Hello,

We're a marine research group and need a hovering survey AUV for our own experiments on coastal seabeds and lakes. With our partner institutes we'll build ten a year.

It should follow a line at 1 m/s for eight hours, stop over a spot, turn where it stands and hold its depth, down to 100 m. For water sampling it must hold 10° nose-up or nose-down with all thrusters still, because they stir up what we measure. If the power fails it must float up by itself, in salt or fresh water.

We supply three instruments: an inertial unit (90 mm flange, 50 mm high), a conductivity probe (29 mm diameter) that must meet undisturbed water, and an obstacle sonar (42 mm diameter, M10 stem) whose 6° beam needs a clear view ahead. Leave room for another 1 kg of payload, weighed in water, at the nose. On the surface the antenna must stand at least 80 mm clear of the water.

It travels in a van, so please stay within 1.75 m long, 0.75 m wide and 0.45 m high, and under 65 kg. A small crane lifts it from a rolling boat; allow for a snatch of 1,200 N. People will also grab whatever sticks out, with 250 N. Someone in a dinghy must be able to stop all thrusters by hand, without tools, and we want to charge it without opening the hull.

Our instrument workshop turns and mills metal. The lathe takes no tube longer than 400 mm, and nobody here is qualified to weld pressure parts. We aim for €30,000 a vehicle in parts and labour, without the three instruments.

Regards,
the vehicle group

---

**Hovering comes first**

The vehicle must turn and hold depth at zero speed. A tail propeller with fins is the cheapest way to run a line, but fins do nothing without flow, so that layout loses at the first stop. I use fixed thrusters: two main ones on the sides for surge and yaw, and four vertical ones in tunnels, two at each end, for heave, pitch and roll. The main pair sits 506 mm apart; at about 40 N each, one ahead and one astern, they give 40 × 0.506 = 20 N m of yaw. I give up sideways thrust, so in a cross current the vehicle has to turn its bow into the stream.

Each tunnel is 70 mm in bore, with a 50 mm throat inside the blades' rim. A 28 mm hub motor would block (28/50)² = 31% of it. A bought ring motor round the blade tips leaves a 9 mm hub, which blocks 3%. It runs flooded on plastic bushes, with 1 mm of water between magnets and stator, so there is no shaft seal. I expect 17 N from each, 68 N in all. Holding the vehicle down takes under 7 N.

**Keeping 100 m of water out**

At 100 m the sea presses with about 1.0 MPa. The battery decides the diameter. Eight hours at an estimated 80 W takes 640 Wh; I carry about twice that for hovering and currents, in a 25.2 V, 50 Ah pack, 190 × 194 × 72 mm. The upper corners of its box reach 113.3 mm from the hull's axis. The narrowest bore is 115 mm in radius, and the hull comes out at 260 mm outside. Its cylinder is 854 mm long and displaces 45 litres. A 200 mm hull would need 1.44 m for the same volume and, with the same ends, about 2.16 m overall; the van stops at 1.75 m.

The lathe stops at 400 mm. Two sections would be 427 mm each before any spigot, so there are three, the longest 336 mm. They join on spigots with two O-rings each. The material is 6061-T6 tube: titanium would spare us the anodes but not the budget. Hoop stress in the 5 mm wall is 1.0 × 130/5 = 26 MPa. Collapse, counting no ribs at all, is 2.6 × 69,000 × (5/255)^2.5 / (854/255 − 0.06) = 2.9 MPa. The domes, 4 mm thick on a 180 mm radius, buckle at about 0.365 × 69,000 × (4/180)² = 12 MPa. The ribs are there for the screws: 9 mm high, they give blind threads for the pylons, the strips and one end of the lifting bail without piercing the hull. The domes are cut from billet with their connector bosses, because we can't weld them on.

Outside the pressure hull, the fairings flood. The fairings, nose, tail, pylons and ducts have double curves, tunnels and cable ways. At ten a year moulds would never pay, so they are sintered in nylon and painted. The sonar looks out through a 70 mm tube in the nose. Its beam has spread to about 58 mm where the tube's upper edge ends. The probe stands on the axis, 4 mm ahead of the nose.

**A main drive that can't be crushed**

A 109 mm propeller needs about 0.6 N m at 1,500 rpm. A 30 mm motor gives 0.14 N m at 7,500 rpm; with a 5:1 planetary gearbox that is 0.7 N m before losses. A direct motor of that torque would be fatter, and the 38 mm body already blocks 12% of the 111 mm duct.

An air-filled housing would put 10 bar across a lip seal. I fill it with oil instead. A spring of 4.4 to 10 N on a 214 mm² rolling diaphragm keeps the oil 0.2 to 0.5 bar above the sea, so a worn seal leaks oil out before it lets water in. A gauge rod in the cap shows how much is left. Two 698 bearings take thrust both ways, and a slot and tang keep it off the gears.

A hand under the duct's outer rim pulls 250 N at 188 mm from the root plate's foot: 47 N m. If the foot pivots on its edge, 10 mm from its two M5 screws, each takes 2.35 kN, or 166 MPa. Class A4-70 yields at 450 MPa, so that holds, but the parts list says only A4 and must name the class.

**Leaning without thrusters**

I could pump oil between two bladders, but that means a pump, valves and tanks. The battery is already aboard and heavy, so it slides. With its box and carriage it weighs about 11 kg and travels 52 mm on two miniature rails. A stepper turns an 8 mm screw of 2 mm lead, which locks itself, so holding an angle costs no power. The drive is rated at 150 N; with the hull standing on end the carriage pulls 11 × 9.81 = 108 N.

The angle depends on how far the centre of gravity lies below the centre of buoyancy. Steel keel and ballast plates low in the chassis bring that to an estimated 18 mm. The vehicle should float level with the battery at 30 mm of its travel. It then reaches atan(11 × 30 / (55.4 × 18)) = 18° nose-down and 14° nose-up.

Seventeen stainless discs, each 0.1 kg in water, hang in the flooded ends. Four screws free the nose or the tail cone to reach them, and the hull stays shut. Ten forward ones make way for the payload; fourteen come off for fresh water.

**Wiring and putting it together**

The pack's twin lead rolls in a level loop of 45 mm radius, nine times its diameter, as the battery moves. Two looms pass under the carriage, each shut in a printed trunk. At their ratings the drives and electronics draw 29 A behind a 50 A fuse. A magnetic key under the skin, turned a quarter, cuts every thruster when it is taken out, while the computer and radio stay on. The charging port stands in an open well on the aft fairing.

Everything inside the hull but the inertial unit and one leak probe is built on one chassis, bolted to the aft dome and slid in from astern on nylon runners. Then come the fore dome, a vacuum test, the two pods with their connectors still in the open, the fairings, the weights, the tail and the nose. Leads across each joint have slack, so a cover comes off before anything is unplugged. Changing the pack means drawing the chassis; charging doesn't.

**What the brief gets**

- Size: met, at 1,569 × 636 × 436 mm of 1,750 × 750 × 450. Mass: met, at 55.4 kg of 65.
- 100 m: met by calculation for the hull; the seals and the bought wet parts are to be tested.
- 1 m/s for eight hours: to be tested. The pack holds 1,260 Wh, or 157 W on average. I estimate 16 N of drag, about 55 W at the motors, and 25 W for electronics.
- Stopping, turning and holding depth: thrust is ample on paper, 68 N against 10 N of lift and 80 N against 16 N of drag; control is to be tested.
- 10° with thrusters still: met by estimate without payload, but the vehicle rises meanwhile: 7 N of lift on 1.57 × 0.26 = 0.41 m² of plan, with a drag coefficient near 1, give √(2 × 7 / (1,025 × 0.41)) = 0.18 m/s, or 11 m a minute. That stays open: I have to ask how far it may rise during a sample; much less needs buoyancy that can be changed under water, which isn't in the model. With 1 kg in the nose the level point moves to about 46 mm, and only 4° nose-up would remain. So a foam float that stands 100 m comes with the payload's kit and goes on the forward trim bolt, in place of the ten discs. At 250 kg/m³ it needs 0.3 / (1.025 − 0.25) = 0.39 litres for 0.3 kg of lift. A neck 56 mm in diameter and 13 mm long clears the tunnels; the block ahead of it is 47 mm long and 84 mm in radius, cut flat 17 mm above the axis to clear the probe. Together they hold 0.03 + 0.39 = 0.42 litres. The float sits about 590 mm from the hull's middle: 0.3 × 590/11 = 16 mm brings the level point back. With lift in place of the discs, 45 mm above the axis, atan(11 × 22 / (55.4 × 18 + 1.3 × 45)) = 13° nose-up remain, met by estimate. That leaves 0.7 + 0.3 = 1.0 kg of lift in the sea, about 10 N for the tunnels to hold down.
- Floating up: not shown yet. The estimate leaves 54.7 × 1.025 − 55.4 = 0.7 kg to spare in the sea, and the same in fresh water with fourteen discs off, but that is only about 1% of the mass. Each vehicle must be weighed in water and its discs set before release. With the payload in fresh water, all seventeen off leaves nothing to spare: missed. There the foam float must have about 1 kg of lift; its room and the trim have to be worked out.
- Instruments: met for fit and for the sonar's view; whether the probe meets undisturbed water is to be tested. Payload: met in the sea for its 1 kg, with the float above; missed in fresh water. Its posts pass through four 12 mm openings in the nose into M5 threads in the probe bracket, and 1,750 − 1,569 = 181 mm of length is left ahead. It must keep clear of the probe and of the sonar's beam, and its weight in water must centre no more than 30 mm ahead of the probe's tip. The 13° nose-up count on it at the tip; 30 mm further ahead take 1 × 30/11 = 2.7 mm of the 22 mm of travel left, and atan(11 × 19.3 / 1,056) = 11° remain.
- Antenna: met by estimate when floating level, with its lowest edge 151 mm above the hull's crown; not shown with the tail low. If the power fails with the battery run aft, the tail sits lower: at an estimated 4°, 151 − 685 × tan 4° = 103 mm stays clear. A 130 mm mast would leave only 46 mm there, so it is 190 mm long. The 80 mm last up to 5.9° if the waterline meets the crown amidships. With the bow out it meets it further forward, which costs height, so both must be worked out; a float test in that state has to confirm the angle.
- Crane: met at the bail's screws for a straight pull; a slanting one is to be tested. The eye lies nearer the aft M5 screw, which takes 1,200 × 137/166 = 990 N, or 70 MPa of the same 450.
- 250 N grab: met at the root plates' foot screws, as above; the nylon pylons are to be tested. Sideways on the antenna it puts 250 × 197 / (2 × 13) = 1.9 kN on each of the mast's two M4 screws. That is more than I trust to inserts in nylon, so the screws go through into a tapped stainless plate inside the tail cone and carry 216 MPa, again of A4-70's 450. The nylon mast and its seat are to be tested.
- Stop by hand and charging with the hull shut: met.
- Cost: not costed; the parts list has to be priced against the €30,000 before release. Stock aluminium tube, printed fairings and bought motors serve it.

Other weak spots: the propeller's pitch would carry it at only 2.9 m/s without slip, so thrust fades well before that and I promise no fast dash. There is no beacon with its own battery, so nothing calls from a vehicle that has lost power; whether the group needs one is still to be asked. Aluminium beside stainless steel depends on the zinc anodes and on bare metal under the screws. The model shows the vehicle without payload, so the foam float isn't in it, and the larger one for fresh water still has to be designed.

design.py (build123d, millimetres) builds the pieces and their assembly, and ends with product, the parts list, where each made piece names the folder of its shop programs. Its other words: bodies: what moves as one, the first standing still; joins: how the copies of a body hold; joints: a tree, each at 0 in the pose drawn; holds_by: the pair that keeps a setting, or hand, or load; flexible: thin and springy; stops: copies that meet at the end of a range; couples: gears, screws, belts and cables; springs: their two ends; cables: drawn only; order: each copy with the way it comes from, and how far; show: about six seconds of the product at work; slings: cloth or cord fast to two bodies; yearly: how many are made in a year; spec: the ratings, loads, sizes and flows of such a product; drives: what moves each axis; tools: tool points with their payload; balances: it walks, flies, swims or balances; unit: two parts of one bought reducer or screw. Part 1 of 5:

FILE: design.py
"""Hovering survey AUV: two ducted thrusters, four rim-driven tunnel thrusters and a sliding battery.

The hull lies along y, bow at -y, port at +x; y = 0 is the middle of the pressure hull. Heights count from
the hull's axis. Round pieces are built about their own z, from lists of (radius, z); a third number is the
radius of an arc that ends at that point.
"""

import math
from collections import namedtuple
from functools import cache

from build123d import *


# ---------------------------------------------------------------- standard parts
PITCH = {2: 0.4, 3: 0.5, 4: 0.7, 5: 0.8, 6: 1.0, 8: 1.25, 10: 1.5}
CLEAR = {2: 2.4, 3: 3.4, 4: 4.5, 5: 5.5, 6: 6.6, 8: 9}
CAP_HEAD = {2: (3.8, 1.5), 3: (5.5, 2.5), 4: (7, 3), 5: (8.5, 4)}  # ISO 4762: diameter, key
BUTTON_HEAD = {3: (5.7, 1.65, 2), 4: (7.6, 2.2, 2.5)}  # ISO 7380: diameter, height, key
SUNK_HEAD, SUNK_KEY = 2.24, {2: 1.3, 3: 2, 4: 2.5, 5: 3, 6: 4}  # ISO 10642: head over thread diameter, key
PILOT_D = 2.3  # for 2.9 thread-forming screws in nylon
PLAY = 0.05  # on the radius of machined spigots
PRINT_PLAY = 0.25  # on printed seats
BREAK = 0.4  # edge break
LEAD_IN = (0.7, 2)  # 20 degrees, for the O-rings
CORD, GLAND_DEPTH, GLAND_W = 3.53, 2.8, 4.8  # hull O-rings
SMALL_CORD, SMALL_DEPTH, SMALL_W = 1.5, 1.2, 2  # thruster O-rings

# ---------------------------------------------------------------- pressure hull
HULL_R = 130
HULL_END = 427
SEAM = 139
SECTION = HULL_END - SEAM
BORE_R, FORE_BORE_R = 125, 124
RIB_R, RIB_W = 116, 13
RIB_CHAMFER, SPIGOT_CHAMFER = 2, 3  # the chassis rides up these
AFT_RIBS, MID_RIB = (196, 331), 32
LIP_R, LIP_L = 119.5, 20
SPIGOT_L, SPIGOT_BORE_R, SPIGOT_BACK = 29, 115, 3
BAIL_BACK = 7  # the bow spigot's thick wall runs on under the bail's screw, all round
SPIGOT_GLANDS = (13.5, 20.8)  # from the seam
JOINT_SCREW_AT = 7  # from the seam, outside the seals
JOINT_THREAD, RIB_THREAD = 5.1, 7.2  # 3.7 or more of wall stays under each wet thread; its screw is set in polysulphide sealant
MOUTH_R, MOUTH_L = 126, 10.5  # the O-rings go past the screw holes without touching them
SIX = range(30, 390, 60)
FOUR = range(45, 405, 90)
PAD_DEPTH, PAD_W = 0.25, 20  # flat under each root plate and under the bail
CLOCK_ANGLE, CLOCK_PIN, CLOCK_DEPTH = 75, (4, 28), 8  # a dowel clocks dome and fairing before the O-rings grip
BAIL_SCREWS, BAIL_T, BAIL_FOOT, BAIL_HEEL = (MID_RIB, 5 - SEAM), 14, 10, 12  # screwed to the rib and to the spigot's root
BAIL_EYE, BAIL_EYE_R, BAIL_BAR, BAIL_SLOPE, BAIL_FILLET = (3, 28), 12, 9, 19, 3.2  # the hook settles over the centre of gravity

# ---------------------------------------------------------------- domes (z from the hull's end face)
DOME_R, DOME_WALL, DOME_H = 180, 4, 46
FLANGE_T = 4
FLANGE_SCREW_R = (HULL_R + LIP_R) / 2
SKIRT_R, SKIRT_T, SKIRT_H, SKIRT_ROOT = 119, 5, 25, 3
SKIRT_SCREW_Z = 15
DOME_BORE_R = 108
DOME_GLANDS = (-17.4, -10)
APEX_R = 12
RACK_SCREW_R = 112
JACK_ANGLES = (15, 135, 255)  # three M4 screws push the dome out of its O-rings
BOSS_D, BOSS_WALL, BOSS_L, PORT_D = 30, 3, 8, 10.2  # M10 bulkhead fittings
SONAR_BOSS_D = 46
PORT_R, ELBOW_R, SONAR_DROP = 63, 88, 76
BOSS_TOP = {PORT_R: 44, ELBOW_R: 33, SONAR_DROP: 41}
AFT_PORTS = [(PORT_R, a) for a in (210, 330, 30, 150, 90)] + [(ELBOW_R, 180), (ELBOW_R, 0)]
FORE_PORTS = [(PORT_R, a) for a in (30, 150, 90)] + [(SONAR_DROP, 270)]
ANODE_AT, ANODE, ANODE_STUD = (ELBOW_R, 60), (26, 18), (6, 6)  # one on each dome, in a blind thread of bare metal
STEM_L = BOSS_L + 7
PORT_HEAD = (26, 9)
ELBOW_RISE, ELBOW_SPAN = 12, (-12, 20)

# ---------------------------------------------------------------- fairings (z from the dome's flange)
FAIRING_Y = HULL_END + FLANGE_T
TAIL_LINE = ((HULL_R, 0), (129.3, 40), (126, 95), (118.5, 150), (108, 193), (92, 248), (67.5, 311), (49, 345), (26, 373), (0, 386))
NOSE_LINE = ((HULL_R, 0), (126, 60), (118, 116), (105.5, 172), (87, 227), (76.5, 255), (63, 283), (52.5, 297), (34, 311), (20, 317))
AFT_WALL, FORE_WALL, CONE_WALL = 6, 5, 4
TAIL_SEAM, TAIL_LAP, TAIL_SOCKET_R, TAIL_BORE_R, TAIL_SCREW_R = 150, 13, 111, 104, 118.5
TIP_SEAM, TIP_LAP, TIP_SOCKET_R, TIP_SOLID = 311, 10, 63, 373
NOSE_SEAM, NOSE_LAP, NOSE_SOCKET_R, NOSE_BORE_R, NOSE_SCREW_R = 187, 16, 95, 88, 101.5
LEDGE_Z, LEDGE_R, LEDGE_RECESS = 252, 57, 6
SCOOP_Z, SCOOP_R = 153, 39  # the sonar looks ahead through this tube
SCOOP_THROAT, SCOOP_BORE_R, SCOOP_FLARE = 26, 35, 34  # its bore opens out at once, well clear of the 6 degree beam
DRAIN_D = 8  # flood and vent holes
CABLE_SLOT = (6, 35)
MAST_Z, MAST_SEAT, MAST_RAKE, MAST_H, MAST_BORE = 205, 103, 15, 190, 12  # it holds the antenna 167 above the waterline, to spare for a low tail
MAST_FOOT, MAST_SCREW, MAST_ROOT, MAST_NECK = (76, 26, 10), 29, (42, 22), (32, 16)
MAST_PAD, MAST_PLATE = 8.5, (68, 20, 4)  # the screws go through the pad into a tapped plate inside the tail cone
ANTENNA_D, ANTENNA_H, ANTENNA_CUP = 44, 14, 6
SWITCH_Z, SWITCH_SEAT, SWITCH_D, SWITCH_H = 54, 106.5, 18, 16
KEY_D, KEY_H, KEY_WALL, KEY_TAB, KEY_DISH = 12, 10, 2, (22, 5, 6.5), 30  # the key lies under the skin, in a dish for two fingers
LUG, LUG_Z, BAYONET_LEAD = (2, 3, 3), 3, 6  # out, wide and high; a quarter turn down a self-locking ramp, where the magnet keeps it
WELL_Z, WELL_SEAT, WELL_D, WELL_WALL = 100, 94, 52, 3  # the charging port stands in an open well
TRIM_RISE, TRIM_WEB, TRIM_SEAT = 45, (100, 30, 15), 124  # a web between the tunnels carries a stack of trim weights
TRIM_DISC, TRIM_DISCS, TRIM_BOLT, TRIM_HEAD = (56, 6), (7, 10), (8, 80), (13, 5.3)  # aft and fore; each weighs 0.1 kg in water

# ---------------------------------------------------------------- tunnel thrusters
TUNNEL_X, TUNNEL_Z = 72, 97
TUNNEL_R, TUNNEL_WALL, TUNNEL_PAD = 35, 3, 1.5
THRUSTER_DROP = 22  # below the axis
LINER_BORE_R, LINER_L = 33, 40
STATOR_BORE_R, STATOR_L = 29.5, 16
MAGNET_R, RIM_R, RIM_T, RIM_L = 28.5, 26.5, 1.5, 14  # 1 mm of water between magnets and stator
THROAT_R = 26
TUNNEL_HUB_R, TUNNEL_ARM, TUNNEL_MOUTH_R, TUNNEL_FILLET = 4.5, (2.4, 8), 26.5, 2.2
TUNNEL_SHAFT = (3, 26)
BUSH_D, BUSH_L, BUSH_FLANGE_D, BUSH_T = 4.5, 5, 7.5, 0.75
THRUST_WASHER = (3.2, 7, 0.5)  # ISO 7089, between hub and bush
LINER_SCREW_Z = 13
TUNNEL_BLADES, TUNNEL_PITCH = 5, 72
TUNNEL_BLADE = ((3, 7, 1.8), (10, 13, 1.8), (18, 19, 1.8), (26.2, 21, 1.8))  # radius, chord, thickness
BLADE_EDGE = 0.5
CABLE_D, CABLE_HOLE = 4.4, 6
LEAD_R, LEAD_NOTCH, LEAD_WINDOW = 30.5, 5, (12, 20)  # the stator's lead rises beside the tunnel's wall and leaves it inboard
LEAD_LUG = (4.8, 6)  # the lead's potted root keys the stator in the upper spider
PLUG_X, PLUG_Z, PLUG_D, PLUG_L, PLUG_EYE = 27, 30, 11, 34, (16, 8)  # its wet plug

# ---------------------------------------------------------------- pylons and ducts
DUCT_X, DUCT_Y = 253, 411
NOZZLE_L = 24
DUCT_OUTSIDE = ((44.5, NOZZLE_L), (47, 48), (57.5, 85), (63.2, 120), (65, 150), (64, 183))
DUCT_INSIDE = ((42.5, NOZZLE_L), (43.5, 48), (49.3, 84), (54.3, 116), (55.5, 139))
DUCT_BORE_R = DUCT_INSIDE[-1][0]
DUCT_SCREW_R = 64.7
DUCT_BOLTS = ((341, 175, 198, 203), (267, 170, 186, 195.5))  # y, then x of the washer's seat, the boss's face and the sleeve nut's seat
DUCT_BOSS_D, DUCT_WASHER = 20, (5.3, 10, 1)
SLEEVE_NUT, SLEEVE_NUT_HEAD = (7, 12, 9.3), (14, 1.8)  # M5: across, long and threaded; its head lies flush inside the duct
CUFF_LINE, CUFF_ANGLE = ((45.5, 44), (56.5, 58), (64.5, 85), (70, 120), (72, 152), (63.5, 170)), 36  # 7 thick, it cradles the duct 35 above and below the bolts
PYLON_T = 30
PYLON_ROWS = ((126, 66, 470), (134, 113, 458), (142, 152, 446), (150, 181, 436), (165, 209, 422), (180, 226, 412), (196, 236, 404), (214, 240, 398))  # x, fore edge, aft edge
CHANNEL = ((117, 472), (152, 409), (188, 389), (DUCT_X - 40, 389))  # the cable's way from the elbow to the duct
CHANNEL_BEND = 15
FOOT_T, FOOT_W, FOOT_OVER = 6, 20, 8
TONGUE_L, TONGUE_T, TONGUE_X = 113, 8, 149
ROOT_Y = sum(AFT_RIBS) / 2
ROOT_SCREW_X, ROOT_SCREW_PITCH, ROOT_SCREW_SEAT = 141, 45, 12.5
STRIP_DIP, STRIP_H, STRIP_T, STRIP_END_D, STRIP_SEAT = 10, 20, 10, 13, 14
STRIP_END = 494
STRIP_SCREWS = (MID_RIB, *AFT_RIBS, STRIP_END)

# ---------------------------------------------------------------- main drives (z from the cap's end toward the bow)
DRIVE_Y, DRIVE_R = 373, 19
LAND_R, THREAD_D, THREAD_P = 17, 32, 1
RELIEF_R, RELIEF_W = 15.2, 2
CAP_H, CAP_ROUND, CAP_L = 12, 5, 27.5
CAP_MOUTH_R, CAP_SEAL_R, CAP_STEP, CAP_SCREW_Z, CAP_SCREW_SINK = 16.5, 16, 19.5, 16.5, 0.3  # the cap is pushed in and pinned by three screws
CAP_GLAND, TUBE_GLAND = 22.5, 111.5
CHAMBER_R, CHAMBER_FLOOR, VENT_D = 9, 2, 7  # oil compensator
PISTON_R, PISTON_L, PISTON_RIM, PISTON_CROWN, PISTON_BORE_R = 7.5, 12, (8.7, 2.5), 2, 6.3
GAUGE_D, GAUGE_L = 5, 16  # its end lies flush in the vent as filled, and sinks 1 mm for each 0.2 ml that is gone
DIAPHRAGM_T, DIAPHRAGM_H, DIAPHRAGM_FLANGE, SQUEEZE = 0.4, 14, (10.2, 1), 0.2  # it rolls between the chamber and the piston
RETAINER = (3.2, 9, 0.8)  # ISO 7093, on the diaphragm's crown
CLAMP_R, CLAMP_T, CLAMP_HAT, CLAMP_BORE_R, STOP_Z = 15, 2.5, (10, 1), 8.5, 31.1  # the ring that clamps the diaphragm also stops the piston
SPRING_D, SPRING_WIRE, SPRING_FREE, SPRING_COILS = 12, 0.8, 38, 7
CAP_HOLE_R = 12.4  # fillers, anode, cores and the ring's screws lie on one circle
CAP_PORT_R, POTTING_CUP, CORES_D, JACKET_Z = 13.2, (6.8, 10), 3, 6  # the cable's jacket ends in a cup of resin; its cores go on
FILL_ANGLES, CAP_ANODE, CAP_ANODE_STUD = (35, -35), (9, 10), (3, 5)
SPANNER_R, SPANNER_HOLE = 10.6, (3, 3)  # a pin spanner turns the head
OIL_WAY_R, OIL_WAY_D, OIL_WAY_SINK = 10.6, 2.5, 7  # from the motor's room to the bearings and the shaft seal
SPIDER_Z, SPIDER_T, SPIDER_RING_R, SPIDER_ARM_W, SPIDER_FILLET = 102, 8, 20, 8, 3.5
THREE = (0, 120, 240)
HEAD_Z = SPIDER_Z + SPIDER_T
MOTOR_BORE_R, POCKET_Z, POCKET_R = 15.5, 109, 12
GEAR_FACE, TUBE_END = 112, 124
MOTOR_R, MOTOR_L, GEARBOX_L, GEAR_NOSE, GEAR_RATIO = 15, 54, 24, (11, 4), 5
GEAR_SCREW_R, GEAR_PILOT_R = 9, 6
TANG_D, TANG_W, TANG_L = 5, 3, 6
HEAD_LAND, HEAD_FLOOR, HEAD_NECK = 116, 124.5, 127
HEAD_NOSE_R, HEAD_END = 13.5, 147
SHAFT_R = 4
MAIN_BEARING = (19, 6)  # 698
BEARING_Z = TUBE_END + 0.1
CLIP_Z = BEARING_Z + 2 * MAIN_BEARING[1]
CLIP_R, CLIP_T, CLIP_SLOT = 3.8, 0.8, 0.9  # DIN 471
SEAL_R, SEAL_W, SEAL_Z = 8, 4, 137.5  # two, back to back with grease between: one keeps the oil in, the other sea and silt out
SEAL_END = SEAL_Z + 2 * SEAL_W
SHAFT_START, SHAFT_COLLAR_R, SHAFT_SHOULDER, SHAFT_END = 116, 5.4, 158, 171
PIN_Z, PIN = 151, (3, 16)
HUB_Z, HUB_FLOOR, HUB_NUT_Z, HUB_END = 128, 148, 161, 175
PROP_R, BLADE_Z = DUCT_BORE_R - 1, 137.5
MAIN_BLADES, MAIN_PITCH = 3, 115
MAIN_BLADE = ((15, 21, 4.6), (25, 29, 4.2), (35, 37, 3.6), (45, 42, 3), (56, 44, 2.6))  # radius, chord, thickness

# ---------------------------------------------------------------- chassis
PLATE_T = 6
PLATE_R, AFT_PLATE_R = SPIGOT_BORE_R - 1.5, 118
AFT_PLATE_Y, MID_PLATE_Y, FORE_PLATE_Y = HULL_END - LIP_L, 170, -146  # their aft faces
RING_R, RING_BORE_R, RING_L, RING_GLAND, RING_SCREW_R = SPIGOT_BORE_R - 0.3, 90, 19, 2.5, 102
RING_LEAD_IN = (6, 10)
RING_SCREW_ANGLES = (0, 90, 180, 270)
BEAM_X, BEAM_W, BEAM_H, BEAM_FOOT, BEAM_SOLE = 84, 13, 24, 11, 6
BEAM_L = AFT_PLATE_Y - PLATE_T - MID_PLATE_Y
ROD_X, ROD_Z, ROD_D = 80, -62, 8
ROD_L = AFT_PLATE_Y - PLATE_T - FORE_PLATE_Y
RAIL_X, RAIL_Z = 58, -61
RAIL_L, RAIL_W, RAIL_H, RAIL_PITCH, RAIL_SINK = 300, 12, 8, 25, 4.5  # miniature profile rail, size 12
BLOCK_L, BLOCK_W, BLOCK_TOP, BLOCK_GAP, BLOCK_HOLES = 34.7, 27, 13, 3, (20, 15)
BLOCK_YS = (-104, 46.5)
BEARER_H, BEARER_L = 20, MID_PLATE_Y - PLATE_T - FORE_PLATE_Y
BEARER_Y = FORE_PLATE_Y + BEARER_L / 2
RAIL_HOLES = [RAIL_PITCH * (k - 5.5) for k in (0, 2, 4, 6, 8, 10, 11)]
KEEL, KEEL_Y, KEEL_SCREW_Y = (130, 190, 12), -45, 60
RUNNER_R, RUNNER_RAMP, RUNNER_WEB, RUNNER_SCREWS = SPIGOT_BORE_R - 0.2, (1.5, 8), 2.5, (-125, -45, 70, 140)
BALLAST, BALLAST_BOLT_Y = (86, 90, 10), 30
KEEL_STACK_Y, CAGE_STACK_Y, CAGE_STACK = 0, 280, 4
LOOM_X, LOOM_Z, LOOM_PITCH, LOOM_SHIFT = 39.5, -65.5, (5, 4.5), 12  # two looms run under the battery
TRUNK, TRUNK_WALL, TRUNK_POST, TRUNK_SCREWS = (19.5, 274, 21), 1.5, (8, 7), (-105, 0, 105)  # a channel on each bearer shuts its loom off from the trim gear
TRUNK_Z = LOOM_Z - 4.8  # its roof passes under the rail blocks
LOOM_WINDOW, SIDE_WINDOW, SIDE_WINDOW_X, EDGE_T = (15, 23, 5), (18, 100, 6), 59, 1.2  # cable windows and their rubber edging

# ---------------------------------------------------------------- trim drive and battery
STROKE, LEAD = 52, 2
SCREW_Z, SCREW_L = -72, 150
STEPPER, STEPPER_L, STEPPER_HOLES, STEPPER_PILOT_R = 42.3, 40, 31, 11  # NEMA 17
HOUSING_FLANGE_R, HOUSING_FLANGE_T, HOUSING_R, HOUSING_BODY, HOUSING_L, HOUSING_STEP = 30, 3, 21, 19, 26, 13
HOUSING_SCREW_R = 25.5
THRUST_BEARING, THRUST_FLANGE = (16, 5), (18, 1.1)  # F688
COLLAR_R, COLLAR_L, COLLAR_NOSE_R = 7, 12, 5.2
COLLAR_ANGLES = (45, 135)  # its set screws
NUT_BLOCK, NUT_HOLE_R, NUT_FLANGE_T = (56, 24, 36), 8, 3.5
DECK_W, DECK_T, DECK_END = 180, 8, 97
DECK_Z = RAIL_Z + BLOCK_TOP
BOX_W, BOX_L, BOX_H, SHEET_T, BEND_R = 207, 211, 86, 3, 3
BOX_Y, BOX_Z = -36.5, DECK_Z + DECK_T
BOX_RELIEF = 1.5
CROSS_T, CROSS_H, CROSS_NOTCH, CROSS_BOLT_X, CROSS_SCREW = 14, 30, (27, 7), 21, (81, 21)
CROSS_Y = BOX_Y + BOX_L / 2 + CROSS_T / 2
PACK = (190, 194, 72)  # 7S11P 21700 cells
PAD_T, WALL_PAD = 4, (100, 30, 6)  # soft polyurethane foam, 20 kPa at a quarter; the wall pads are faced with slip film
LID_PAD = (180, 25)
PAD_GAP = 3  # the pads under and over the pack are squeezed by a quarter
PACK_Z = BOX_Z + SHEET_T + PAD_GAP
LOOP_R, LOOP_Y, LOOP_Z = 45, -29, 61  # the pack's twin lead stands on edge and rolls in a level loop of 9 diameters' radius
TWIN_D, TWIN_PITCH = 5, 4.8
PACK_PLUG, PACK_SOCKET, PACK_PLUG_AT = (22, 18, 30), (18, 10, 8), (LOOP_R, -121)
GRIP, GRIP_SCREW, GRIP_FLARE = (20, 24, 5), (6.5, 7), (1.5, 8)  # a cap squeezes the lead in a slot with a flared mouth, at each end of the loop
GRIP_Y, ARM_END, ARM_Z, ARM_FLANGE, ARM_SCREW_X = -94, -90, 48, (40, 13), 14.5  # the arm is clear of the pack when that is run aft
PACK_HANDLE, PACK_HANDLE_Y, WEBBING_T = (64, 20, 27), 76, 1.5  # two webbing loops, clear of the lid
LID_W, LID_L, LID_DROP = BOX_W - 2 * SHEET_T - 0.2, 110, 30
LID_Z = PACK_Z + PACK[2] + PAD_GAP + SHEET_T
LID_SCREW_Y, LID_SCREW_Z = 35, 23
BUFFER_X, BUFFER = 40, 15
LIMIT_D, LIMIT_L = 8, 45  # inductive limit switches
AFT_LIMIT, FORE_LIMIT = (72, -22), (4, 38)

# ---------------------------------------------------------------- electronics
CAGE_W, CAGE_END, CAGE_T, CAGE_Z, CAGE_BAR = 130, 328, 10, -36, 8
CAGE_RIBS, CAGE_RIB_PITCH, CAGE_SLEEVES = 10, 9, ((174, 192), (300, 324))
STACK_Y = 249.5
BOARD_T = 1.6
STACK_BOARD, STACK_HOLES = (92, 84), (82, 74)
STACK_GAPS = (6, 25)
TERMINAL_YS, TERMINAL_POLES, TERMINAL_PITCH = (318, 183), 10, 10
TERMINAL_W, TERMINAL_BODY, TERMINAL_H = 19, 7.4, 15.5
DRIVER, DRIVER_X, DRIVER_ZS, DRIVER_SCREW = (15, 40, 24), 39, (-44, 0, 44), 15
CONVERTER, CONVERTER_SCREW = (52, 60, 23), 22
CAPACITOR, CAPACITOR_AT = (19, 16), (80, -30)
POWER_BOARD, POWER_HOLES, POWER_X, POWER_GAP = (86, 100), (64, 60), -47, 30
MONITOR_BOARD, MONITOR_HOLES, MONITOR_X, MONITOR_GAP = (72, 50), (62, 40), 46, 12
FUSE_HOLDER, FUSE_SCREW = (38, 40, 20), 15
POWER_PLUGS = {"battery": (0, 41), "port": (35, 12), "starboard": (-35, 12), "hotel": (26, -44), "charger": (-26.5, -44), "switch": (-6, -44), "sense": (7.5, -44)}
XT60_PITCH, BANK_FUSE_AT, FUSE_PEG_D = 7.2, (16, 36), 2.4
CONTROL_PLUGS = {"supply": (24, 34), "drivers": (-14, 35), "stepper": (39, 4), "aft limit": (28, -35), "fore limit": (14, -35), "monitor": (-12, -35), "computer": (-39, 0)}
MONITOR_PLUGS = {"control": (-8, 18), "leak": (-12, -18), "pack": (12, -18)}
MONITOR_TERMINAL_H = 10.3
LEAK_PROBE, FORE_LEAK_Y = (8, 16, 3), -247  # one in the bow's bilge, one on the lowest edge of each end plate

# ---------------------------------------------------------------- instruments
SEAT, SEAT_Y, SEAT_Z, SEAT_CHAMFER = (136, 137), -331, -96, 5
SEAT_LUG, SEAT_FILLET, SEAT_RECESS = (44, 150), 6.2, 2
GYRO_FLANGE, GYRO = (90, 8), (76, 50)
DOWEL_X, DOWEL = 30, (4, 10)
SEAT_PIN_Y, SEAT_PIN_DEPTH = 60, 2.3  # two more dowels stand in blind holes of the hull
STRAP, STRAP_HOLES, STRAP_POST = (52, 185, 4), (36, 138), 50
PROBE_R, PROBE_Z, PROBE_END = 14.5, 160, 321
SLEEVE_R = 21.5
BRACKET_R, BRACKET_W, BRACKET_T, BRACKET_SCREW = 68, 60, 15, (61, 12)
PAYLOAD_GRID, PAYLOAD_THREAD, PAYLOAD_OPENING = (68, 40), 5, 12  # its posts reach the bracket through the nose
SONAR_R, SONAR_COLLAR_R, SONAR_L = 21, 25.5, 114
SONAR_NECK, SONAR_COLLAR, SONAR_PLUG_Z = 6, (30, 62), 94
COLLAR_LOCK = (54, 120)  # the sunk set screw of the sonar's collar


# ================================================================ places, sections and holes
CENTRE = Pos(0, 0, HULL_R)
SIDES = (1, -1)  # port, starboard


def fore(y, x=0, z=0):
    """A frame at station y whose z points to the bow, with y up."""
    return CENTRE * Pos(x, y, z) * Rot(90, 0, 0)


def aft(y, x=0, z=0):
    """A frame at station y whose z points to the tail, with y up."""
    return CENTRE * Pos(x, y, z) * Rot(0, 0, 180) * Rot(90, 0, 0)


def polar(r, angle):
    return r * math.cos(math.radians(angle)), r * math.sin(math.radians(angle))


def grid(width, length, x=0, y=0):
    return [(x + i * width / 2, y + j * length / 2) for i in SIDES for j in SIDES]


def seat(at, out):
    """Where a screw's head bears: its shank runs against out."""
    return Location(Plane(origin=at, z_dir=out))


def axial(z, points, way=1):
    return [seat((x, y, z), (0, 0, way)) for x, y in points]


def radial(r, z, angles):
    return [seat((*polar(r, a), z), (*polar(1, a), 0)) for a in angles]


def below(seats, depth):
    return [s * Pos(0, 0, -depth) for s in seats]


def gland(r, z, depth=GLAND_DEPTH, width=GLAND_W):
    """An O-ring groove in a spigot of radius r, which seals in a bore of r + PLAY."""
    return [(r, z), (r + PLAY - depth, z), (r + PLAY - depth, z + width), (r, z + width)]


def rib(z):
    return [(BORE_R, z - RIB_W / 2), *eased(RIB_R, z - RIB_W / 2, z + RIB_W / 2, -RIB_CHAMFER), (BORE_R, z + RIB_W / 2)]


def eased(r, z0, z1, edge=BREAK):
    """A plain cylinder's wall with both edges broken; a negative edge for a bore."""
    return [(r - edge, z0), (r, z0 + abs(edge)), (r, z1 - abs(edge)), (r - edge, z1)]


def mirrored(points):
    return [(r, -z) for r, z in reversed(points)]


def section(outer, inner=None):
    """The half section between two profiles that both run along +z."""
    inner = inner or [(0, outer[0][1]), (0, outer[-1][1])]
    with BuildSketch(Plane.XZ) as half:
        with BuildLine():
            for points in (outer, inner, [outer[0], inner[0]], [outer[-1][:2], inner[-1][:2]]):
                for a, b in zip(points, points[1:]):
                    if len(b) > 2:
                        RadiusArc(a[:2], b[:2], b[2])
                    elif math.dist(a[:2], b) > 1e-6:
                        Line(a[:2], b)
        make_face()
    return half.sketch


Holes = namedtuple("Holes", "seats d depth tap thread sink ream blind", defaults=(0, 0, 0, False, False))


def plain(seats, d, depth, **more):
    return Holes(seats, d, depth, **more)


def clearance(seats, m, depth):
    return Holes(seats, CLEAR[m], depth)


def countersunk(seats, m, depth):
    return Holes(seats, CLEAR[m], depth, sink=SUNK_HEAD * m)


def tapped(seats, m, thread, blind=True):
    return Holes(seats, m - PITCH[m], thread + (1.6 * PITCH[m] if blind else 0), tap=m, thread=thread, blind=blind)


def drill(*sets, above=0.2):
    """Cuts sets of holes from the part that is being built. A blind one ends in the drill's point."""
    for h in sets:
        r, top = h.d / 2, max(h.d, h.tap, h.sink) / 2
        wall = [(0, -h.depth - 0.6 * r)] * h.blind + [(r, -h.depth)] * (h.blind or not h.tap)
        wall += [(r, -h.thread)] * (h.blind and h.tap > 0) + [(top, -h.thread)] * (h.tap > 0)
        wall += [(r, r - top), (top, 0)] * (h.sink > 0) + [(top, above)]
        with BuildPart(mode=Mode.PRIVATE) as cutter:
            revolve(section(wall), Axis.Z)
        with Locations(*h.seats):
            add(cutter.part, mode=Mode.SUBTRACT)


UP = (Align.CENTER, Align.CENTER, Align.MIN)
DOWN = (Align.CENTER, Align.CENTER, Align.MAX)


# ================================================================ pressure hull
TUBE_OUTER = eased(HULL_R, 0, SECTION)
MOUTH = [(MOUTH_R + BREAK, 0), (MOUTH_R, BREAK), (MOUTH_R, MOUTH_L), (BORE_R, MOUTH_L + 2.5)]
LIP = [(LIP_R + 1, SECTION - LIP_L), (LIP_R, SECTION - LIP_L + 1), (LIP_R, SECTION - LEAD_IN[1]), (LIP_R + LEAD_IN[0], SECTION)]
AFT_HULL_INNER = [*MOUTH, *(p for y in AFT_RIBS for p in rib(y - SEAM)), (BORE_R, SECTION - LIP_L), *LIP]
FORE_HULL_INNER = [*MOUTH, (BORE_R, SPIGOT_L + 1), (FORE_BORE_R, SPIGOT_L + 1), (FORE_BORE_R, SECTION - LIP_L), *LIP]
JOINT_SEATS = radial(HULL_R - 0.1, JOINT_SCREW_AT, SIX)
FLANGE_POINTS = [polar(FLANGE_SCREW_R, a + 30) for a in SIX]
STRIP_ANGLES = (180 + STRIP_DIP, -STRIP_DIP)
CLOCK_POINT = polar(FLANGE_SCREW_R, CLOCK_ANGLE)
SECTION_HOLES = [countersunk(JOINT_SEATS, 4, HULL_R - BORE_R + 0.5), tapped(axial(SECTION, FLANGE_POINTS), 4, 9.5),
                 plain(axial(SECTION, [CLOCK_POINT]), CLOCK_PIN[0], CLOCK_DEPTH + 1, ream=True, blind=True)]
SEAT_PIN_HOLES = plain([seat((0, -FORE_BORE_R, s * SEAT_PIN_Y - SEAT_Y - SEAM), (0, 1, 0)) for s in SIDES], DOWEL[0] + 0.1, SEAT_PIN_DEPTH + 0.3, blind=True)
PAD_L = AFT_RIBS[1] - AFT_RIBS[0] + 2 * FOOT_OVER + PAD_W
AFT_HULL_HOLES = [  # blind, in the ribs
    tapped([s for y in AFT_RIBS for s in radial(HULL_R - PAD_DEPTH, y - SEAM, (0, 180))], 5, RIB_THREAD),
    tapped([s for y in AFT_RIBS for s in radial(HULL_R, y - SEAM, STRIP_ANGLES)], 4, RIB_THREAD),
]


def make_aft_hull():
    with BuildPart() as hull:
        revolve(section(TUBE_OUTER, AFT_HULL_INNER), Axis.Z)
        with BuildSketch(*[Plane((s * (HULL_R - PAD_DEPTH), 0, ROOT_Y - SEAM), (0, 0, 1), (s, 0, 0)) for s in SIDES]):
            SlotOverall(PAD_L, PAD_W)
        extrude(amount=1, mode=Mode.SUBTRACT)
        drill(*SECTION_HOLES, *AFT_HULL_HOLES)
    return hull.part


def make_fore_hull():
    with BuildPart() as hull:
        revolve(section(TUBE_OUTER, FORE_HULL_INNER), Axis.Z)
        drill(*SECTION_HOLES, SEAT_PIN_HOLES)
    return hull.part


def spigot_bore(back):
    """It runs out at 45 degrees, so far behind the seam."""
    return [(BORE_R, SEAM - back - BORE_R + SPIGOT_BORE_R), (SPIGOT_BORE_R, SEAM - back), (SPIGOT_BORE_R, MID_END - SPIGOT_CHAMFER), (SPIGOT_BORE_R + SPIGOT_CHAMFER, MID_END)]


SPIGOT_R, STEP_R, MID_END = BORE_R - PLAY, MOUTH_R - PLAY, SEAM + SPIGOT_L
SPIGOT_OUTER = [(HULL_R, SEAM - BREAK), (HULL_R - BREAK, SEAM), (STEP_R, SEAM), (STEP_R, SEAM + MOUTH_L - 0.5), (SPIGOT_R, SEAM + MOUTH_L + 0.5),
                *(p for z in SPIGOT_GLANDS for p in gland(SPIGOT_R, SEAM + z)), (SPIGOT_R, MID_END - LEAD_IN[1]), (SPIGOT_R - LEAD_IN[0], MID_END)]
MID_HULL_OUTER = [*mirrored(SPIGOT_OUTER), *SPIGOT_OUTER]
MID_HULL_INNER = [*mirrored(spigot_bore(BAIL_BACK)), *rib(MID_RIB), *spigot_bore(SPIGOT_BACK)]
MID_HULL_HOLES = [
    tapped([s for way in SIDES for s in radial(STEP_R, way * (SEAM + JOINT_SCREW_AT), SIX)], 4, JOINT_THREAD),
    tapped(radial(HULL_R, MID_RIB, STRIP_ANGLES), 4, RIB_THREAD),
    tapped([s for y in BAIL_SCREWS for s in radial(HULL_R - PAD_DEPTH, y, (90,))], 5, RIB_THREAD),
]
BAIL_SPAN = (-SEAM, MID_RIB + BAIL_HEEL)
BAIL_PAD = (BAIL_SPAN[0] - PAD_W / 2, BAIL_SPAN[1] + PAD_W / 2)


def make_mid_hull():
    with BuildPart() as hull:
        revolve(section(MID_HULL_OUTER, MID_HULL_INNER), Axis.Z)
        with BuildSketch(Plane((0, HULL_R - PAD_DEPTH, sum(BAIL_PAD) / 2), (0, 0, 1), (0, 1, 0))):
            SlotOverall(BAIL_PAD[1] - BAIL_PAD[0], PAD_W)
        extrude(amount=1, mode=Mode.SUBTRACT)
        drill(*MID_HULL_HOLES)
    return hull.part


BAIL_SEATS = [seat((y, BAIL_FOOT, BAIL_T / 2), (0, 1, 0)) for y in BAIL_SCREWS]
BAIL_HOLES = clearance(BAIL_SEATS, 5, BAIL_FOOT)


def bail_arch(r, level):
    """Round the eye at a radius: the upright side's foot, the peak, and the sloping side's foot."""
    x, peak = BAIL_EYE[0] + r, BAIL_EYE[1] + r * math.tan(math.radians(45 + BAIL_SLOPE / 2))
    return [(x, level), (x, peak), (x - (peak - level) / math.tan(math.radians(BAIL_SLOPE)), level)]


def make_lifting_bail():
    """For a crane's hook, a boat hook or a hand; built flat, with x along the hull"""
    (front, back), outer_r = BAIL_SPAN, BAIL_EYE_R + BAIL_BAR
    with BuildPart() as bail:
        with BuildSketch() as outline:
            Polygon((back, 0), (back, BAIL_FOOT), *bail_arch(outer_r, BAIL_FOOT), (front, BAIL_FOOT), (front, 0), *reversed(bail_arch(BAIL_EYE_R, 0)), align=None)
            fillet(outline.vertices().sort_by(Axis.Y)[-2], BAIL_EYE_R)
            fillet(outline.vertices().sort_by(Axis.Y)[-1], outer_r)
            fillet(outline.vertices().filter_by(lambda v: abs(v.Y - BAIL_FOOT) < 0.01 and front + 1 < v.X < back - 1), BAIL_FILLET)
        extrude(amount=BAIL_T)
        chamfer([edge for side in bail.faces().filter_by(Axis.Z) for edge in side.edges()], 2 * BREAK)
        drill(BAIL_HOLES)
    return bail.part


def crown(r, radius=DOME_R):
    """The height at r of a sphere about the dome's centre."""
    return DOME_H - DOME_R + math.sqrt(radius**2 - r**2)


PLUG_R, SKIRT_BORE_R, DOME_INSIDE_R = LIP_R - PLAY, SKIRT_R - SKIRT_T, DOME_R - DOME_WALL
APEX_OUT, APEX_IN = crown(APEX_R), crown(APEX_R, DOME_INSIDE_R)
ROOT_TOUCH = (SKIRT_BORE_R - SKIRT_ROOT) * DOME_R / (DOME_R + SKIRT_ROOT)
DOME_RIM = [(PLUG_R - LEAD_IN[0], -LIP_L), (PLUG_R, LEAD_IN[1] - LIP_L), *(p for z in DOME_GLANDS for p in gland(PLUG_R, z)), (PLUG_R, 0),
            *eased(HULL_R, 0, FLANGE_T), (SKIRT_R, FLANGE_T), (SKIRT_R, SKIRT_H - 1), (SKIRT_R - 1, SKIRT_H)]
DOME_CROWN = [(SKIRT_BORE_R, SKIRT_H), (SKIRT_BORE_R, crown(SKIRT_BORE_R - SKIRT_ROOT, DOME_R + SKIRT_ROOT)), (ROOT_TOUCH, crown(ROOT_TOUCH), SKIRT_ROOT), (APEX_R, APEX_OUT, -DOME_R)]
DOME_INNER = [(DOME_BORE_R + BREAK, -LIP_L), (DOME_BORE_R, BREAK - LIP_L), (DOME_BORE_R, crown(DOME_BORE_R, DOME_INSIDE_R)), (APEX_R, APEX_IN, -DOME_INSIDE_R),
              (PORT_D / 2, APEX_IN), (PORT_D / 2, APEX_OUT)]
FLANGE_SEATS = axial(FLANGE_T, FLANGE_POINTS)
RACK_POINTS = [polar(RACK_SCREW_R, a) for a in FOUR]
DOME_HOLES = [countersunk(FLANGE_SEATS, 4, FLANGE_T), tapped(radial(SKIRT_R, SKIRT_SCREW_Z, SIX), 4, SKIRT_T + 0.5, blind=False),
              tapped(axial(FLANGE_T, [polar(FLANGE_SCREW_R, a) for a in JACK_ANGLES]), 4, FLANGE_T, blind=False), plain(axial(FLANGE_T, [CLOCK_POINT]), CLOCK_PIN[0] + 0.2, FLANGE_T)]
RACK_HOLES = tapped(axial(-LIP_L, RACK_POINTS, -1), 4, 11.2)


def port_seats(ports):
    return [Pos(*polar(r, a), BOSS_TOP[r]) for r, a in ports]


def boss_d(r):
    return SONAR_BOSS_D if r == SONAR_DROP else BOSS_D


def port_holes(ports):
    return [plain(port_seats(ports), PORT_D, BOSS_L), tapped(port_seats([ANODE_AT]), ANODE_STUD[0], ANODE_STUD[1] + 1.6)]


def nut_pockets(ports):
    """From inside, each port is counterbored to a flat for its nut."""
    return [plain(axial(-LIP_L, [polar(*p) for p in ports if p[0] == r], -1), boss_d(r) - 2 * BOSS_WALL, LIP_L + BOSS_TOP[r] - BOSS_L) for r in sorted({r for r, _ in ports})]


def dome(ports, *holes):
    """Cut from one billet with its bosses, so nothing is welded."""
    with BuildPart() as cap:
        revolve(section(DOME_RIM + DOME_CROWN), Axis.Z)
        for r, angle in [*ports, ANODE_AT]:
            with Locations(polar(r, angle)):
                Cylinder(boss_d(r) / 2, BOSS_TOP[r], align=UP, rotation=(0, 0, angle))
        fillet(cap.edges().filter_by(GeomType.BSPLINE), SKIRT_ROOT)
        revolve(section(DOME_INNER), Axis.Z, mode=Mode.SUBTRACT)
        drill(*nut_pockets(ports), *port_holes(ports), *DOME_HOLES, *holes)
    return cap.part


def make_aft_dome():
    return dome(AFT_PORTS, RACK_HOLES)


def make_fore_dome():
    return dome(FORE_PORTS)


# ================================================================ fairings
@cache
def skin(line, wall=0):
    """The body inside a fairing's outline, less a wall."""
    with BuildLine(mode=Mode.PRIVATE):
        outline = Spline(*line, tangents=[(0, 1), (-1, 0.3 if line[-1][0] else 0)])
    inside = [(outline @ (k / 20)) + (outline % (k / 20)).rotate(Axis.Z, 90) * wall for k in range(21)]
    with BuildPart() as body:
        with BuildSketch(Plane.XZ):
            with BuildLine():
                edge = Spline(*[p for p in inside if p.X > wall]) if wall else Spline(*line, tangents=[outline % 0, outline % 1])
                end = edge @ 1
                Polyline(*[end] * (end.X > 0.01), (0, end.Y), (0, 0), edge @ 0)
            make_face()
        revolve(axis=Axis.Z)
    return body.part


def between(z0, z1):
    """Keeps what lies between two stations of the part that is being built."""
    with Locations((0, 0, z0)):
        Cylinder(HULL_R + 5, z1 - z0, align=UP, mode=Mode.INTERSECT)


SKIRT_SEATS = radial(HULL_R - 0.5, SKIRT_SCREW_Z - FLANGE_T, SIX)
TAIL_SEATS = radial(TAIL_SCREW_R, TAIL_SEAM - TAIL_LAP / 2, FOUR)
NOSE_SEATS = radial(NOSE_SCREW_R, NOSE_SEAM - NOSE_LAP / 2, FOUR)
TAIL_INSERTS = below(TAIL_SEATS, TAIL_SCREW_R - TAIL_SOCKET_R + 2 * PRINT_PLAY)
NOSE_INSERTS = below(NOSE_SEATS, NOSE_SCREW_R - NOSE_SOCKET_R + 2 * PRINT_PLAY)
STRIP_INSERTS = radial(HULL_R, STRIP_END - FAIRING_Y, STRIP_ANGLES)
TUNNEL_SEATS = [seat((s * TUNNEL_X, z - THRUSTER_DROP, TUNNEL_Z + way * (TUNNEL_R + TUNNEL_WALL + TUNNEL_PAD)), (0, 0, way))
                for s in SIDES for way in SIDES for z in (LINER_SCREW_Z, -LINER_SCREW_Z)]
SWITCH_AT, WELL_AT = seat((0, SWITCH_SEAT, SWITCH_Z), (0, 1, 0)), seat((0, WELL_SEAT, WELL_Z), (0, 1, 0))
MAST_AT = Pos(0, MAST_SEAT, MAST_Z) * Rot(MAST_RAKE - 90, 0, 0) * Rot(0, 0, 90)
MAST_POINTS = [(s * MAST_SCREW, 0) for s in SIDES]
MAST_SEATS, MAST_HOLES = axial(MAST_FOOT[2], MAST_POINTS), [MAST_AT * p for p in axial(0, MAST_POINTS)]
TRIM_AT = Pos(0, TRIM_RISE, TRIM_SEAT)
TRIM_HEAD_Z = TRIM_HEAD[1] - TRIM_WEB[2]
PLUG_SEATS = [seat((s * PLUG_X, PLUG_Z, TUNNEL_Z), (0, 1, 0)) for s in SIDES]
SKIRT_BAND = [(SKIRT_R + PRINT_PLAY + 0.8, 0), (SKIRT_R + PRINT_PLAY, 0.8), (SKIRT_R + PRINT_PLAY, SKIRT_H - FLANGE_T), (HULL_R, SKIRT_H + 8)]
BRACKET_POINTS = grid(2 * BRACKET_SCREW[0], 2 * BRACKET_SCREW[1])
PAYLOAD_POINTS = grid(*PAYLOAD_GRID)


def tunnel_section(line, wall, seam, lap, socket_r, *pads):
    """A fairing's first section: a band on the dome's skirt, two tunnels with a web between them, and a socket for its cone."""
    with BuildPart() as shell:
        add(skin(line))
        between(0, seam)
        with BuildPart(mode=Mode.SUBTRACT):
            add(skin(line, wall))
            revolve(section([*SKIRT_BAND, (HULL_R, seam - lap - 4), (socket_r, seam - lap - 4), (socket_r, seam)]), Axis.Z, mode=Mode.INTERSECT)
            with Locations(*[(s * TUNNEL_X, 0, TUNNEL_Z) for s in SIDES]):
                Cylinder(TUNNEL_R + TUNNEL_WALL, 2 * HULL_R, rotation=(90, 0, 0), mode=Mode.SUBTRACT)
            with Locations(*TUNNEL_SEATS):
                Cylinder(4, 4, align=DOWN, mode=Mode.SUBTRACT)
            with Locations(TRIM_AT):
                Box(*TRIM_WEB, align=DOWN, mode=Mode.SUBTRACT)
            add(list(pads), mode=Mode.SUBTRACT)
        revolve(section([(socket_r, seam - lap), (socket_r, seam - 0.8), (socket_r + 0.8, seam)]), Axis.Z, mode=Mode.SUBTRACT)
        with Locations(*[seat((s * TUNNEL_X, -THRUSTER_DROP - LINER_L / 2, TUNNEL_Z), (0, 1, 0)) for s in SIDES]):
            Cylinder(TUNNEL_R, 2 * HULL_R, align=UP, mode=Mode.SUBTRACT)
            Cylinder(LINER_BORE_R - 0.5, HULL_R, align=DOWN, mode=Mode.SUBTRACT)  # the thruster stops on this ledge
        with BuildSketch(Plane((0, LINER_L / 2 - THRUSTER_DROP + 2 + LEAD_WINDOW[1] / 2, TUNNEL_Z), (0, 0, 1), (1, 0, 0))):
            SlotOverall(*reversed(LEAD_WINDOW), rotation=90)
        extrude(amount=TUNNEL_X - LEAD_R, both=True, mode=Mode.SUBTRACT)
        with Locations(*below(PLUG_SEATS, -PLUG_EYE[1])):  # an eye grips each plug's rubber body
            Cylinder(PLUG_EYE[0] / 2, PLUG_EYE[1], align=UP)
            Cylinder(PLUG_D / 2 - PRINT_PLAY, PLUG_EYE[1], align=UP, mode=Mode.SUBTRACT)
        with BuildSketch(Plane(TRIM_AT).offset(TRIM_HEAD_Z)):  # the trim bolt's head is bonded in here
            RegularPolygon(TRIM_HEAD[0] / 2 + PRINT_PLAY, 6, major_radius=False)
        extrude(amount=-TRIM_HEAD[1], mode=Mode.SUBTRACT)
        drill(plain(TUNNEL_SEATS, 3.2, 6), clearance([TRIM_AT], TRIM_BOLT[0], TRIM_WEB[2]), plain(axial(0, [CLOCK_POINT], -1), CLOCK_PIN[0] + 2 * PRINT_PLAY, CLOCK_PIN[1] - CLOCK_DEPTH - FLANGE_T + 1))
        drill(countersunk(SKIRT_SEATS, 4, 12), plain(radial(HULL_R, 32, (90, 270)), DRAIN_D, 10), above=3)
    return shell.part


def pad(place, d, height):
    with BuildPart() as boss:
        with Locations(place):
            Cylinder(d / 2, height, align=UP)
    return boss.part


KEY_R, KEY_CUP_H = KEY_D / 2 + KEY_WALL, KEY_H + 2 * KEY_WALL
KEY_AT = Pos(0, SWITCH_SEAT, SWITCH_Z) * Rot(-90, 0, 90)  # its x lies fore and aft


def key_socket():
    """The key's room: the dish, the bore, and for each lug a slot and a ramp."""
    reach, wide, high, over = KEY_R + LUG[0] + 2 * PRINT_PLAY, LUG[1] + 4 * PRINT_PLAY, LUG[2] + 4 * PRINT_PLAY, 15
    level = LUG_Z + LUG[2] / 2 - BAYONET_LEAD * over / 360
    with BuildPart() as ramp:
        with BuildLine() as path:
            Helix(BAYONET_LEAD, BAYONET_LEAD * (90 + over) / 360, KEY_R, center=(0, 0, level))
        with BuildSketch(Plane.XZ):
            with Locations((reach, level)):
                Rectangle(2 * LUG[0], high, align=(Align.MAX, Align.CENTER))
        sweep(path=path.wire(), is_frenet=True)
    with BuildPart() as room:
        Cylinder(KEY_R + PRINT_PLAY, KEY_CUP_H, align=UP)
        with Locations((0, 0, KEY_CUP_H)):
            Cylinder(KEY_DISH / 2, 2 * KEY_TAB[2], align=UP)
        with PolarLocations(0, 2, start_angle=-over):
            add(ramp.part)
        with Locations((0, 0, LUG_Z + BAYONET_LEAD / 4 - 3 * PRINT_PLAY)):
            Box(wide, 2 * reach + PRINT_PLAY, KEY_CUP_H, align=UP)
    return room.part

def make_aft_fairing():
    pads = [pad(WELL_AT * Pos(0, 0, -BOSS_L), WELL_D + 2 * WELL_WALL, 50), pad(SWITCH_AT * Pos(0, 0, -6), KEY_DISH + 5, 35), *(pad(s, 14, 10) for s in below(STRIP_INSERTS, 10))]
    with BuildPart() as fairing:
        add(tunnel_section(TAIL_LINE, AFT_WALL, TAIL_SEAM, TAIL_LAP, TAIL_SOCKET_R, *pads))
        with Locations(*STRIP_INSERTS):
            Cylinder(STRIP_END_D / 2, 4, align=DOWN)
        with Locations(KEY_AT):
            add(key_socket(), mode=Mode.SUBTRACT)
            Cylinder(SWITCH_D / 2 + PRINT_PLAY, SWITCH_H, align=DOWN, mode=Mode.SUBTRACT)
        with Locations(WELL_AT):
            Cylinder(WELL_D / 2, HULL_R - WELL_SEAT, align=UP, mode=Mode.SUBTRACT)
        drill(plain([WELL_AT], PORT_D + PRINT_PLAY, BOSS_L), plain([Pos(0, 0, WELL_D / 2 - 5) * WELL_AT], 5, BOSS_L))  # the port, and a drain
        with BuildSketch(Plane.YZ):  # open slots under the pylons: the fairing slides on over the thrusters' cables, which are plugged in first
            SlotOverall(2 * CABLE_SLOT[1], CABLE_SLOT[0], rotation=90)
        extrude(amount=HULL_R + 1, both=True, mode=Mode.SUBTRACT)
        drill(plain(STRIP_INSERTS, 5, 8), countersunk(TAIL_SEATS, 4, 9), above=3)
    return fairing.part


def make_key_grip():
    """A cup on the key magnet, with two bayonet lugs and a low tab that lies fore and aft when it is locked"""
    length, thick, height = KEY_TAB
    with BuildPart() as grip:
        revolve(section(eased(KEY_R, 0, KEY_CUP_H + 1)), Axis.Z)
        with BuildSketch(Plane.XZ):
            with Locations((0, KEY_CUP_H + 2 * PRINT_PLAY + height / 2)):
                RectangleRounded(length, height, 2)
        extrude(amount=thick / 2, both=True)
        with Locations((0, 0, LUG_Z)):
            Box(2 * (KEY_R + LUG[0]), *LUG[1:], align=UP)
        Cylinder(KEY_D / 2 + 0.1, KEY_H, align=UP, mode=Mode.SUBTRACT)
    return grip.part


def make_trim_weight():
    """Taken off for fresh water (14 in all) or for a payload in the nose (the 10 forward for 1 kg)"""
    with BuildPart() as disc:
        Cylinder(TRIM_DISC[0] / 2, TRIM_DISC[1], align=UP)
        Hole(CLEAR[TRIM_BOLT[0]] / 2)
    return disc.part


def cone(line, seam, end, lap, socket_r, room):
    """A fairing's cone with its spigot; room limits the hollow inside."""
    r = socket_r - PRINT_PLAY
    with BuildPart() as shell:
        add(skin(line))
        between(seam, end)
        revolve(section([(r - 0.8, seam - lap), (r, seam - lap + 0.8), (r, seam)]), Axis.Z)
        with BuildPart(mode=Mode.SUBTRACT):
            add(skin(line, CONE_WALL))
            revolve(section(room), Axis.Z, mode=Mode.INTERSECT)
    return shell.part


def make_tail_cone():
    socket = TIP_SEAM - TIP_LAP - 1
    with BuildPart() as tail:
        add(cone(TAIL_LINE, TAIL_SEAM, TIP_SEAM, TAIL_LAP, TAIL_SOCKET_R, [(TAIL_BORE_R, TAIL_SEAM - TAIL_LAP), (TAIL_BORE_R, socket), (TIP_SOCKET_R, socket), (TIP_SOCKET_R, TIP_SEAM)]))
        with Locations((0, 0, socket)):
            Cylinder(TIP_SOCKET_R, TIP_LAP + 2, align=UP, mode=Mode.SUBTRACT)
        with BuildSketch(Plane(MAST_AT)):  # a flat seat for the mast, on a pad
            SlotOverall(MAST_FOOT[0] + 2 * PRINT_PLAY, MAST_FOOT[1] + 2 * PRINT_PLAY)
        extrude(amount=MAST_FOOT[2], mode=Mode.SUBTRACT)
        with BuildSketch(Plane(MAST_AT).offset(-0.5)):
            SlotOverall(MAST_FOOT[0] + 4, MAST_FOOT[1] + 4)
        extrude(amount=0.5 - MAST_PAD)
        drill(plain(below(TAIL_INSERTS, -1), 5, 9), clearance(MAST_HOLES, 4, MAST_PAD + 1.5), plain([MAST_AT], MAST_BORE, 10))
        drill(plain(radial(HULL_R, TAIL_SEAM + DRAIN_D, (90,)) + radial(HULL_R, 200, (270,)), DRAIN_D, 40))
    return tail.part


def make_antenna_mast():
    """A hollow, free-flooding strut with a cup for the antenna; its x lies fore and aft"""
    cup_r, neck = ANTENNA_D / 2 + 2, MAST_H - 18
    with BuildPart() as mast:
        with BuildSketch():
            SlotOverall(*MAST_FOOT[:2])
        extrude(amount=MAST_FOOT[2])
        for z, (chord, thick) in ((MAST_FOOT[2], MAST_ROOT), (MAST_H - 4, MAST_NECK)):
            with BuildSketch(Plane.XY.offset(z)):
                Ellipse(chord / 2, thick / 2)
        loft()
        revolve(section([(MAST_NECK[1] / 2 - 1, neck), (cup_r, MAST_H - 2), (cup_r, MAST_H + ANTENNA_CUP)]), Axis.Z)
        drill(plain(axial(MAST_H + ANTENNA_CUP, [(0, 0)]), ANTENNA_D + 2 * PRINT_PLAY, ANTENNA_CUP), plain(axial(MAST_H, [(0, 0)]), MAST_BORE, MAST_H), countersunk(MAST_SEATS, 4, MAST_FOOT[2]),
              plain(radial(cup_r, neck - 4, (90,)), 3, 2 * cup_r))  # the cross hole lets the air out
    return mast.part


def make_mast_plate():
    """Takes the mast's screws inside the tail cone; its upper face lies on z = 0"""
    with BuildPart() as plate:
        with BuildSketch():
            SlotOverall(*MAST_PLATE[:2])
        extrude(amount=-MAST_PLATE[2])
        drill(tapped(axial(0, MAST_POINTS), 4, MAST_PLATE[2], blind=False), plain(axial(0, [(0, 0)]), MAST_BORE, MAST_PLATE[2]))
    return plate.part


def make_tail_tip():
    with BuildPart() as tip:
        add(cone(TAIL_LINE, TIP_SEAM, TAIL_LINE[-1][1] + 1, TIP_LAP, TIP_SOCKET_R + 0.1, [(TIP_SOCKET_R - 3, TIP_SEAM - TIP_LAP), (TIP_SOCKET_R - 3, TIP_SOLID)]))
    return tip.part


def scoop(r, start=SCOOP_Z):
    return pad(Pos(0, -SONAR_DROP, start), 2 * r, 200)


def scoop_bore():
    with BuildPart() as bore:
        with Locations((0, -SONAR_DROP, SCOOP_Z)):
            add(make_round((SCOOP_THROAT, 0), (SCOOP_BORE_R, SCOOP_FLARE), (SCOOP_BORE_R, 200)))
    return bore.part


def make_fore_fairing():
    with BuildPart() as fairing:
        add(tunnel_section(NOSE_LINE, FORE_WALL, NOSE_SEAM, NOSE_LAP, NOSE_SOCKET_R, scoop(SCOOP_R)))
        with BuildPart():
            add(scoop(SCOOP_R))
            revolve(section([(NOSE_SOCKET_R + 1, SCOOP_Z), (NOSE_SOCKET_R + 1, NOSE_SEAM)]), Axis.Z, mode=Mode.INTERSECT)
        add(scoop_bore(), mode=Mode.SUBTRACT)
        drill(countersunk(NOSE_SEATS, 4, 8), above=3)
    return fairing.part


def make_nose():
    end, step = NOSE_LINE[-1][1], LEDGE_Z - LEDGE_RECESS
    room = [(NOSE_BORE_R, NOSE_SEAM - NOSE_LAP), (NOSE_BORE_R, step), (BRACKET_R + PRINT_PLAY, step), (BRACKET_R + PRINT_PLAY, LEDGE_Z), (LEDGE_R, LEDGE_Z), (LEDGE_R, end)]
    with BuildPart() as nose:
        add(cone(NOSE_LINE, NOSE_SEAM, end + 1, NOSE_LAP, NOSE_SOCKET_R, room))
        with BuildPart(mode=Mode.SUBTRACT):  # the spigot passes the fore fairing's part of the tube
            add(scoop(SCOOP_R + 0.3))
            between(SCOOP_Z, NOSE_SEAM)
        with BuildPart():
            add(scoop(SCOOP_R, NOSE_SEAM))
            add(skin(NOSE_LINE, CONE_WALL / 2), mode=Mode.INTERSECT)
        add(scoop_bore(), mode=Mode.SUBTRACT)
        with Locations((0, 0, LEDGE_Z)):
            Cylinder(SLEEVE_R + PRINT_PLAY, 100, align=UP, mode=Mode.SUBTRACT)
        drill(plain(below(NOSE_INSERTS, -1), 5, 9), plain(axial(LEDGE_Z, BRACKET_POINTS, -1), 5, 8), plain(radial(HULL_R, 215, (90,)), DRAIN_D, 50),
              plain(axial(end, PAYLOAD_POINTS), PAYLOAD_OPENING, 40))
    return nose.part


# ================================================================ tunnel thrusters (z up, from the rotor's middle)
LINER_OUTER, LINER_INNER = eased(TUNNEL_R - PRINT_PLAY, -LINER_L / 2, LINER_L / 2), eased(LINER_BORE_R, -LINER_L / 2, LINER_L / 2, -BREAK)
LINER_HOLES = plain([s for z in SIDES for s in radial(TUNNEL_R, z * LINER_SCREW_Z, (90, 270))], 3.2, 3)
BUSH_HOLE = plain(axial(STATOR_L / 2, [(0, 0)], -1), BUSH_D, 6.5, ream=True, blind=True)  # the propeller's hub keeps the bush in it


def make_tunnel_liner():
    with BuildPart() as liner:
        revolve(section(LINER_OUTER, LINER_INNER), Axis.Z)
        drill(LINER_HOLES)
    return liner.part


TUNNEL_SPIDER_R, TUNNEL_ARM_TOP = LINER_BORE_R - PLAY, STATOR_L / 2 + TUNNEL_ARM[1]
TUNNEL_NOSE_R = LINER_L / 2 - TUNNEL_ARM_TOP
TUNNEL_SPIDER_HOLES = plain(radial(TUNNEL_SPIDER_R, LINER_SCREW_Z, (90, 270)), PILOT_D, 8)
TUNNEL_HUB_L = STATOR_L - 2 * (BUSH_T + THRUST_WASHER[2] + PRINT_PLAY)
TUNNEL_BORE = plain(axial(TUNNEL_HUB_L / 2, [(0, 0)]), TUNNEL_SHAFT[0] + 0.04, TUNNEL_HUB_L, ream=True)


def spider_windows():
    with BuildSketch() as windows:
        Circle(THROAT_R)
        Circle(TUNNEL_HUB_R, mode=Mode.SUBTRACT)
        with PolarLocations(THROAT_R / 2 + 1, 3, start_angle=60):
            Rectangle(THROAT_R, TUNNEL_ARM[0], mode=Mode.SUBTRACT)
        fillet(windows.vertices().filter_by(lambda v: abs(v.Y) > 0.01), TUNNEL_FILLET)
    return windows.sketch


def spider_outline():
    """With a notch for the stator's lug on either side, so that one piece serves port and starboard."""
    with BuildSketch() as outline:
        Circle(TUNNEL_SPIDER_R)
        with PolarLocations(LEAD_R + LEAD_NOTCH / 2, 2):
            SlotCenterToCenter(LEAD_NOTCH, LEAD_NOTCH, mode=Mode.SUBTRACT)
    return outline.sketch
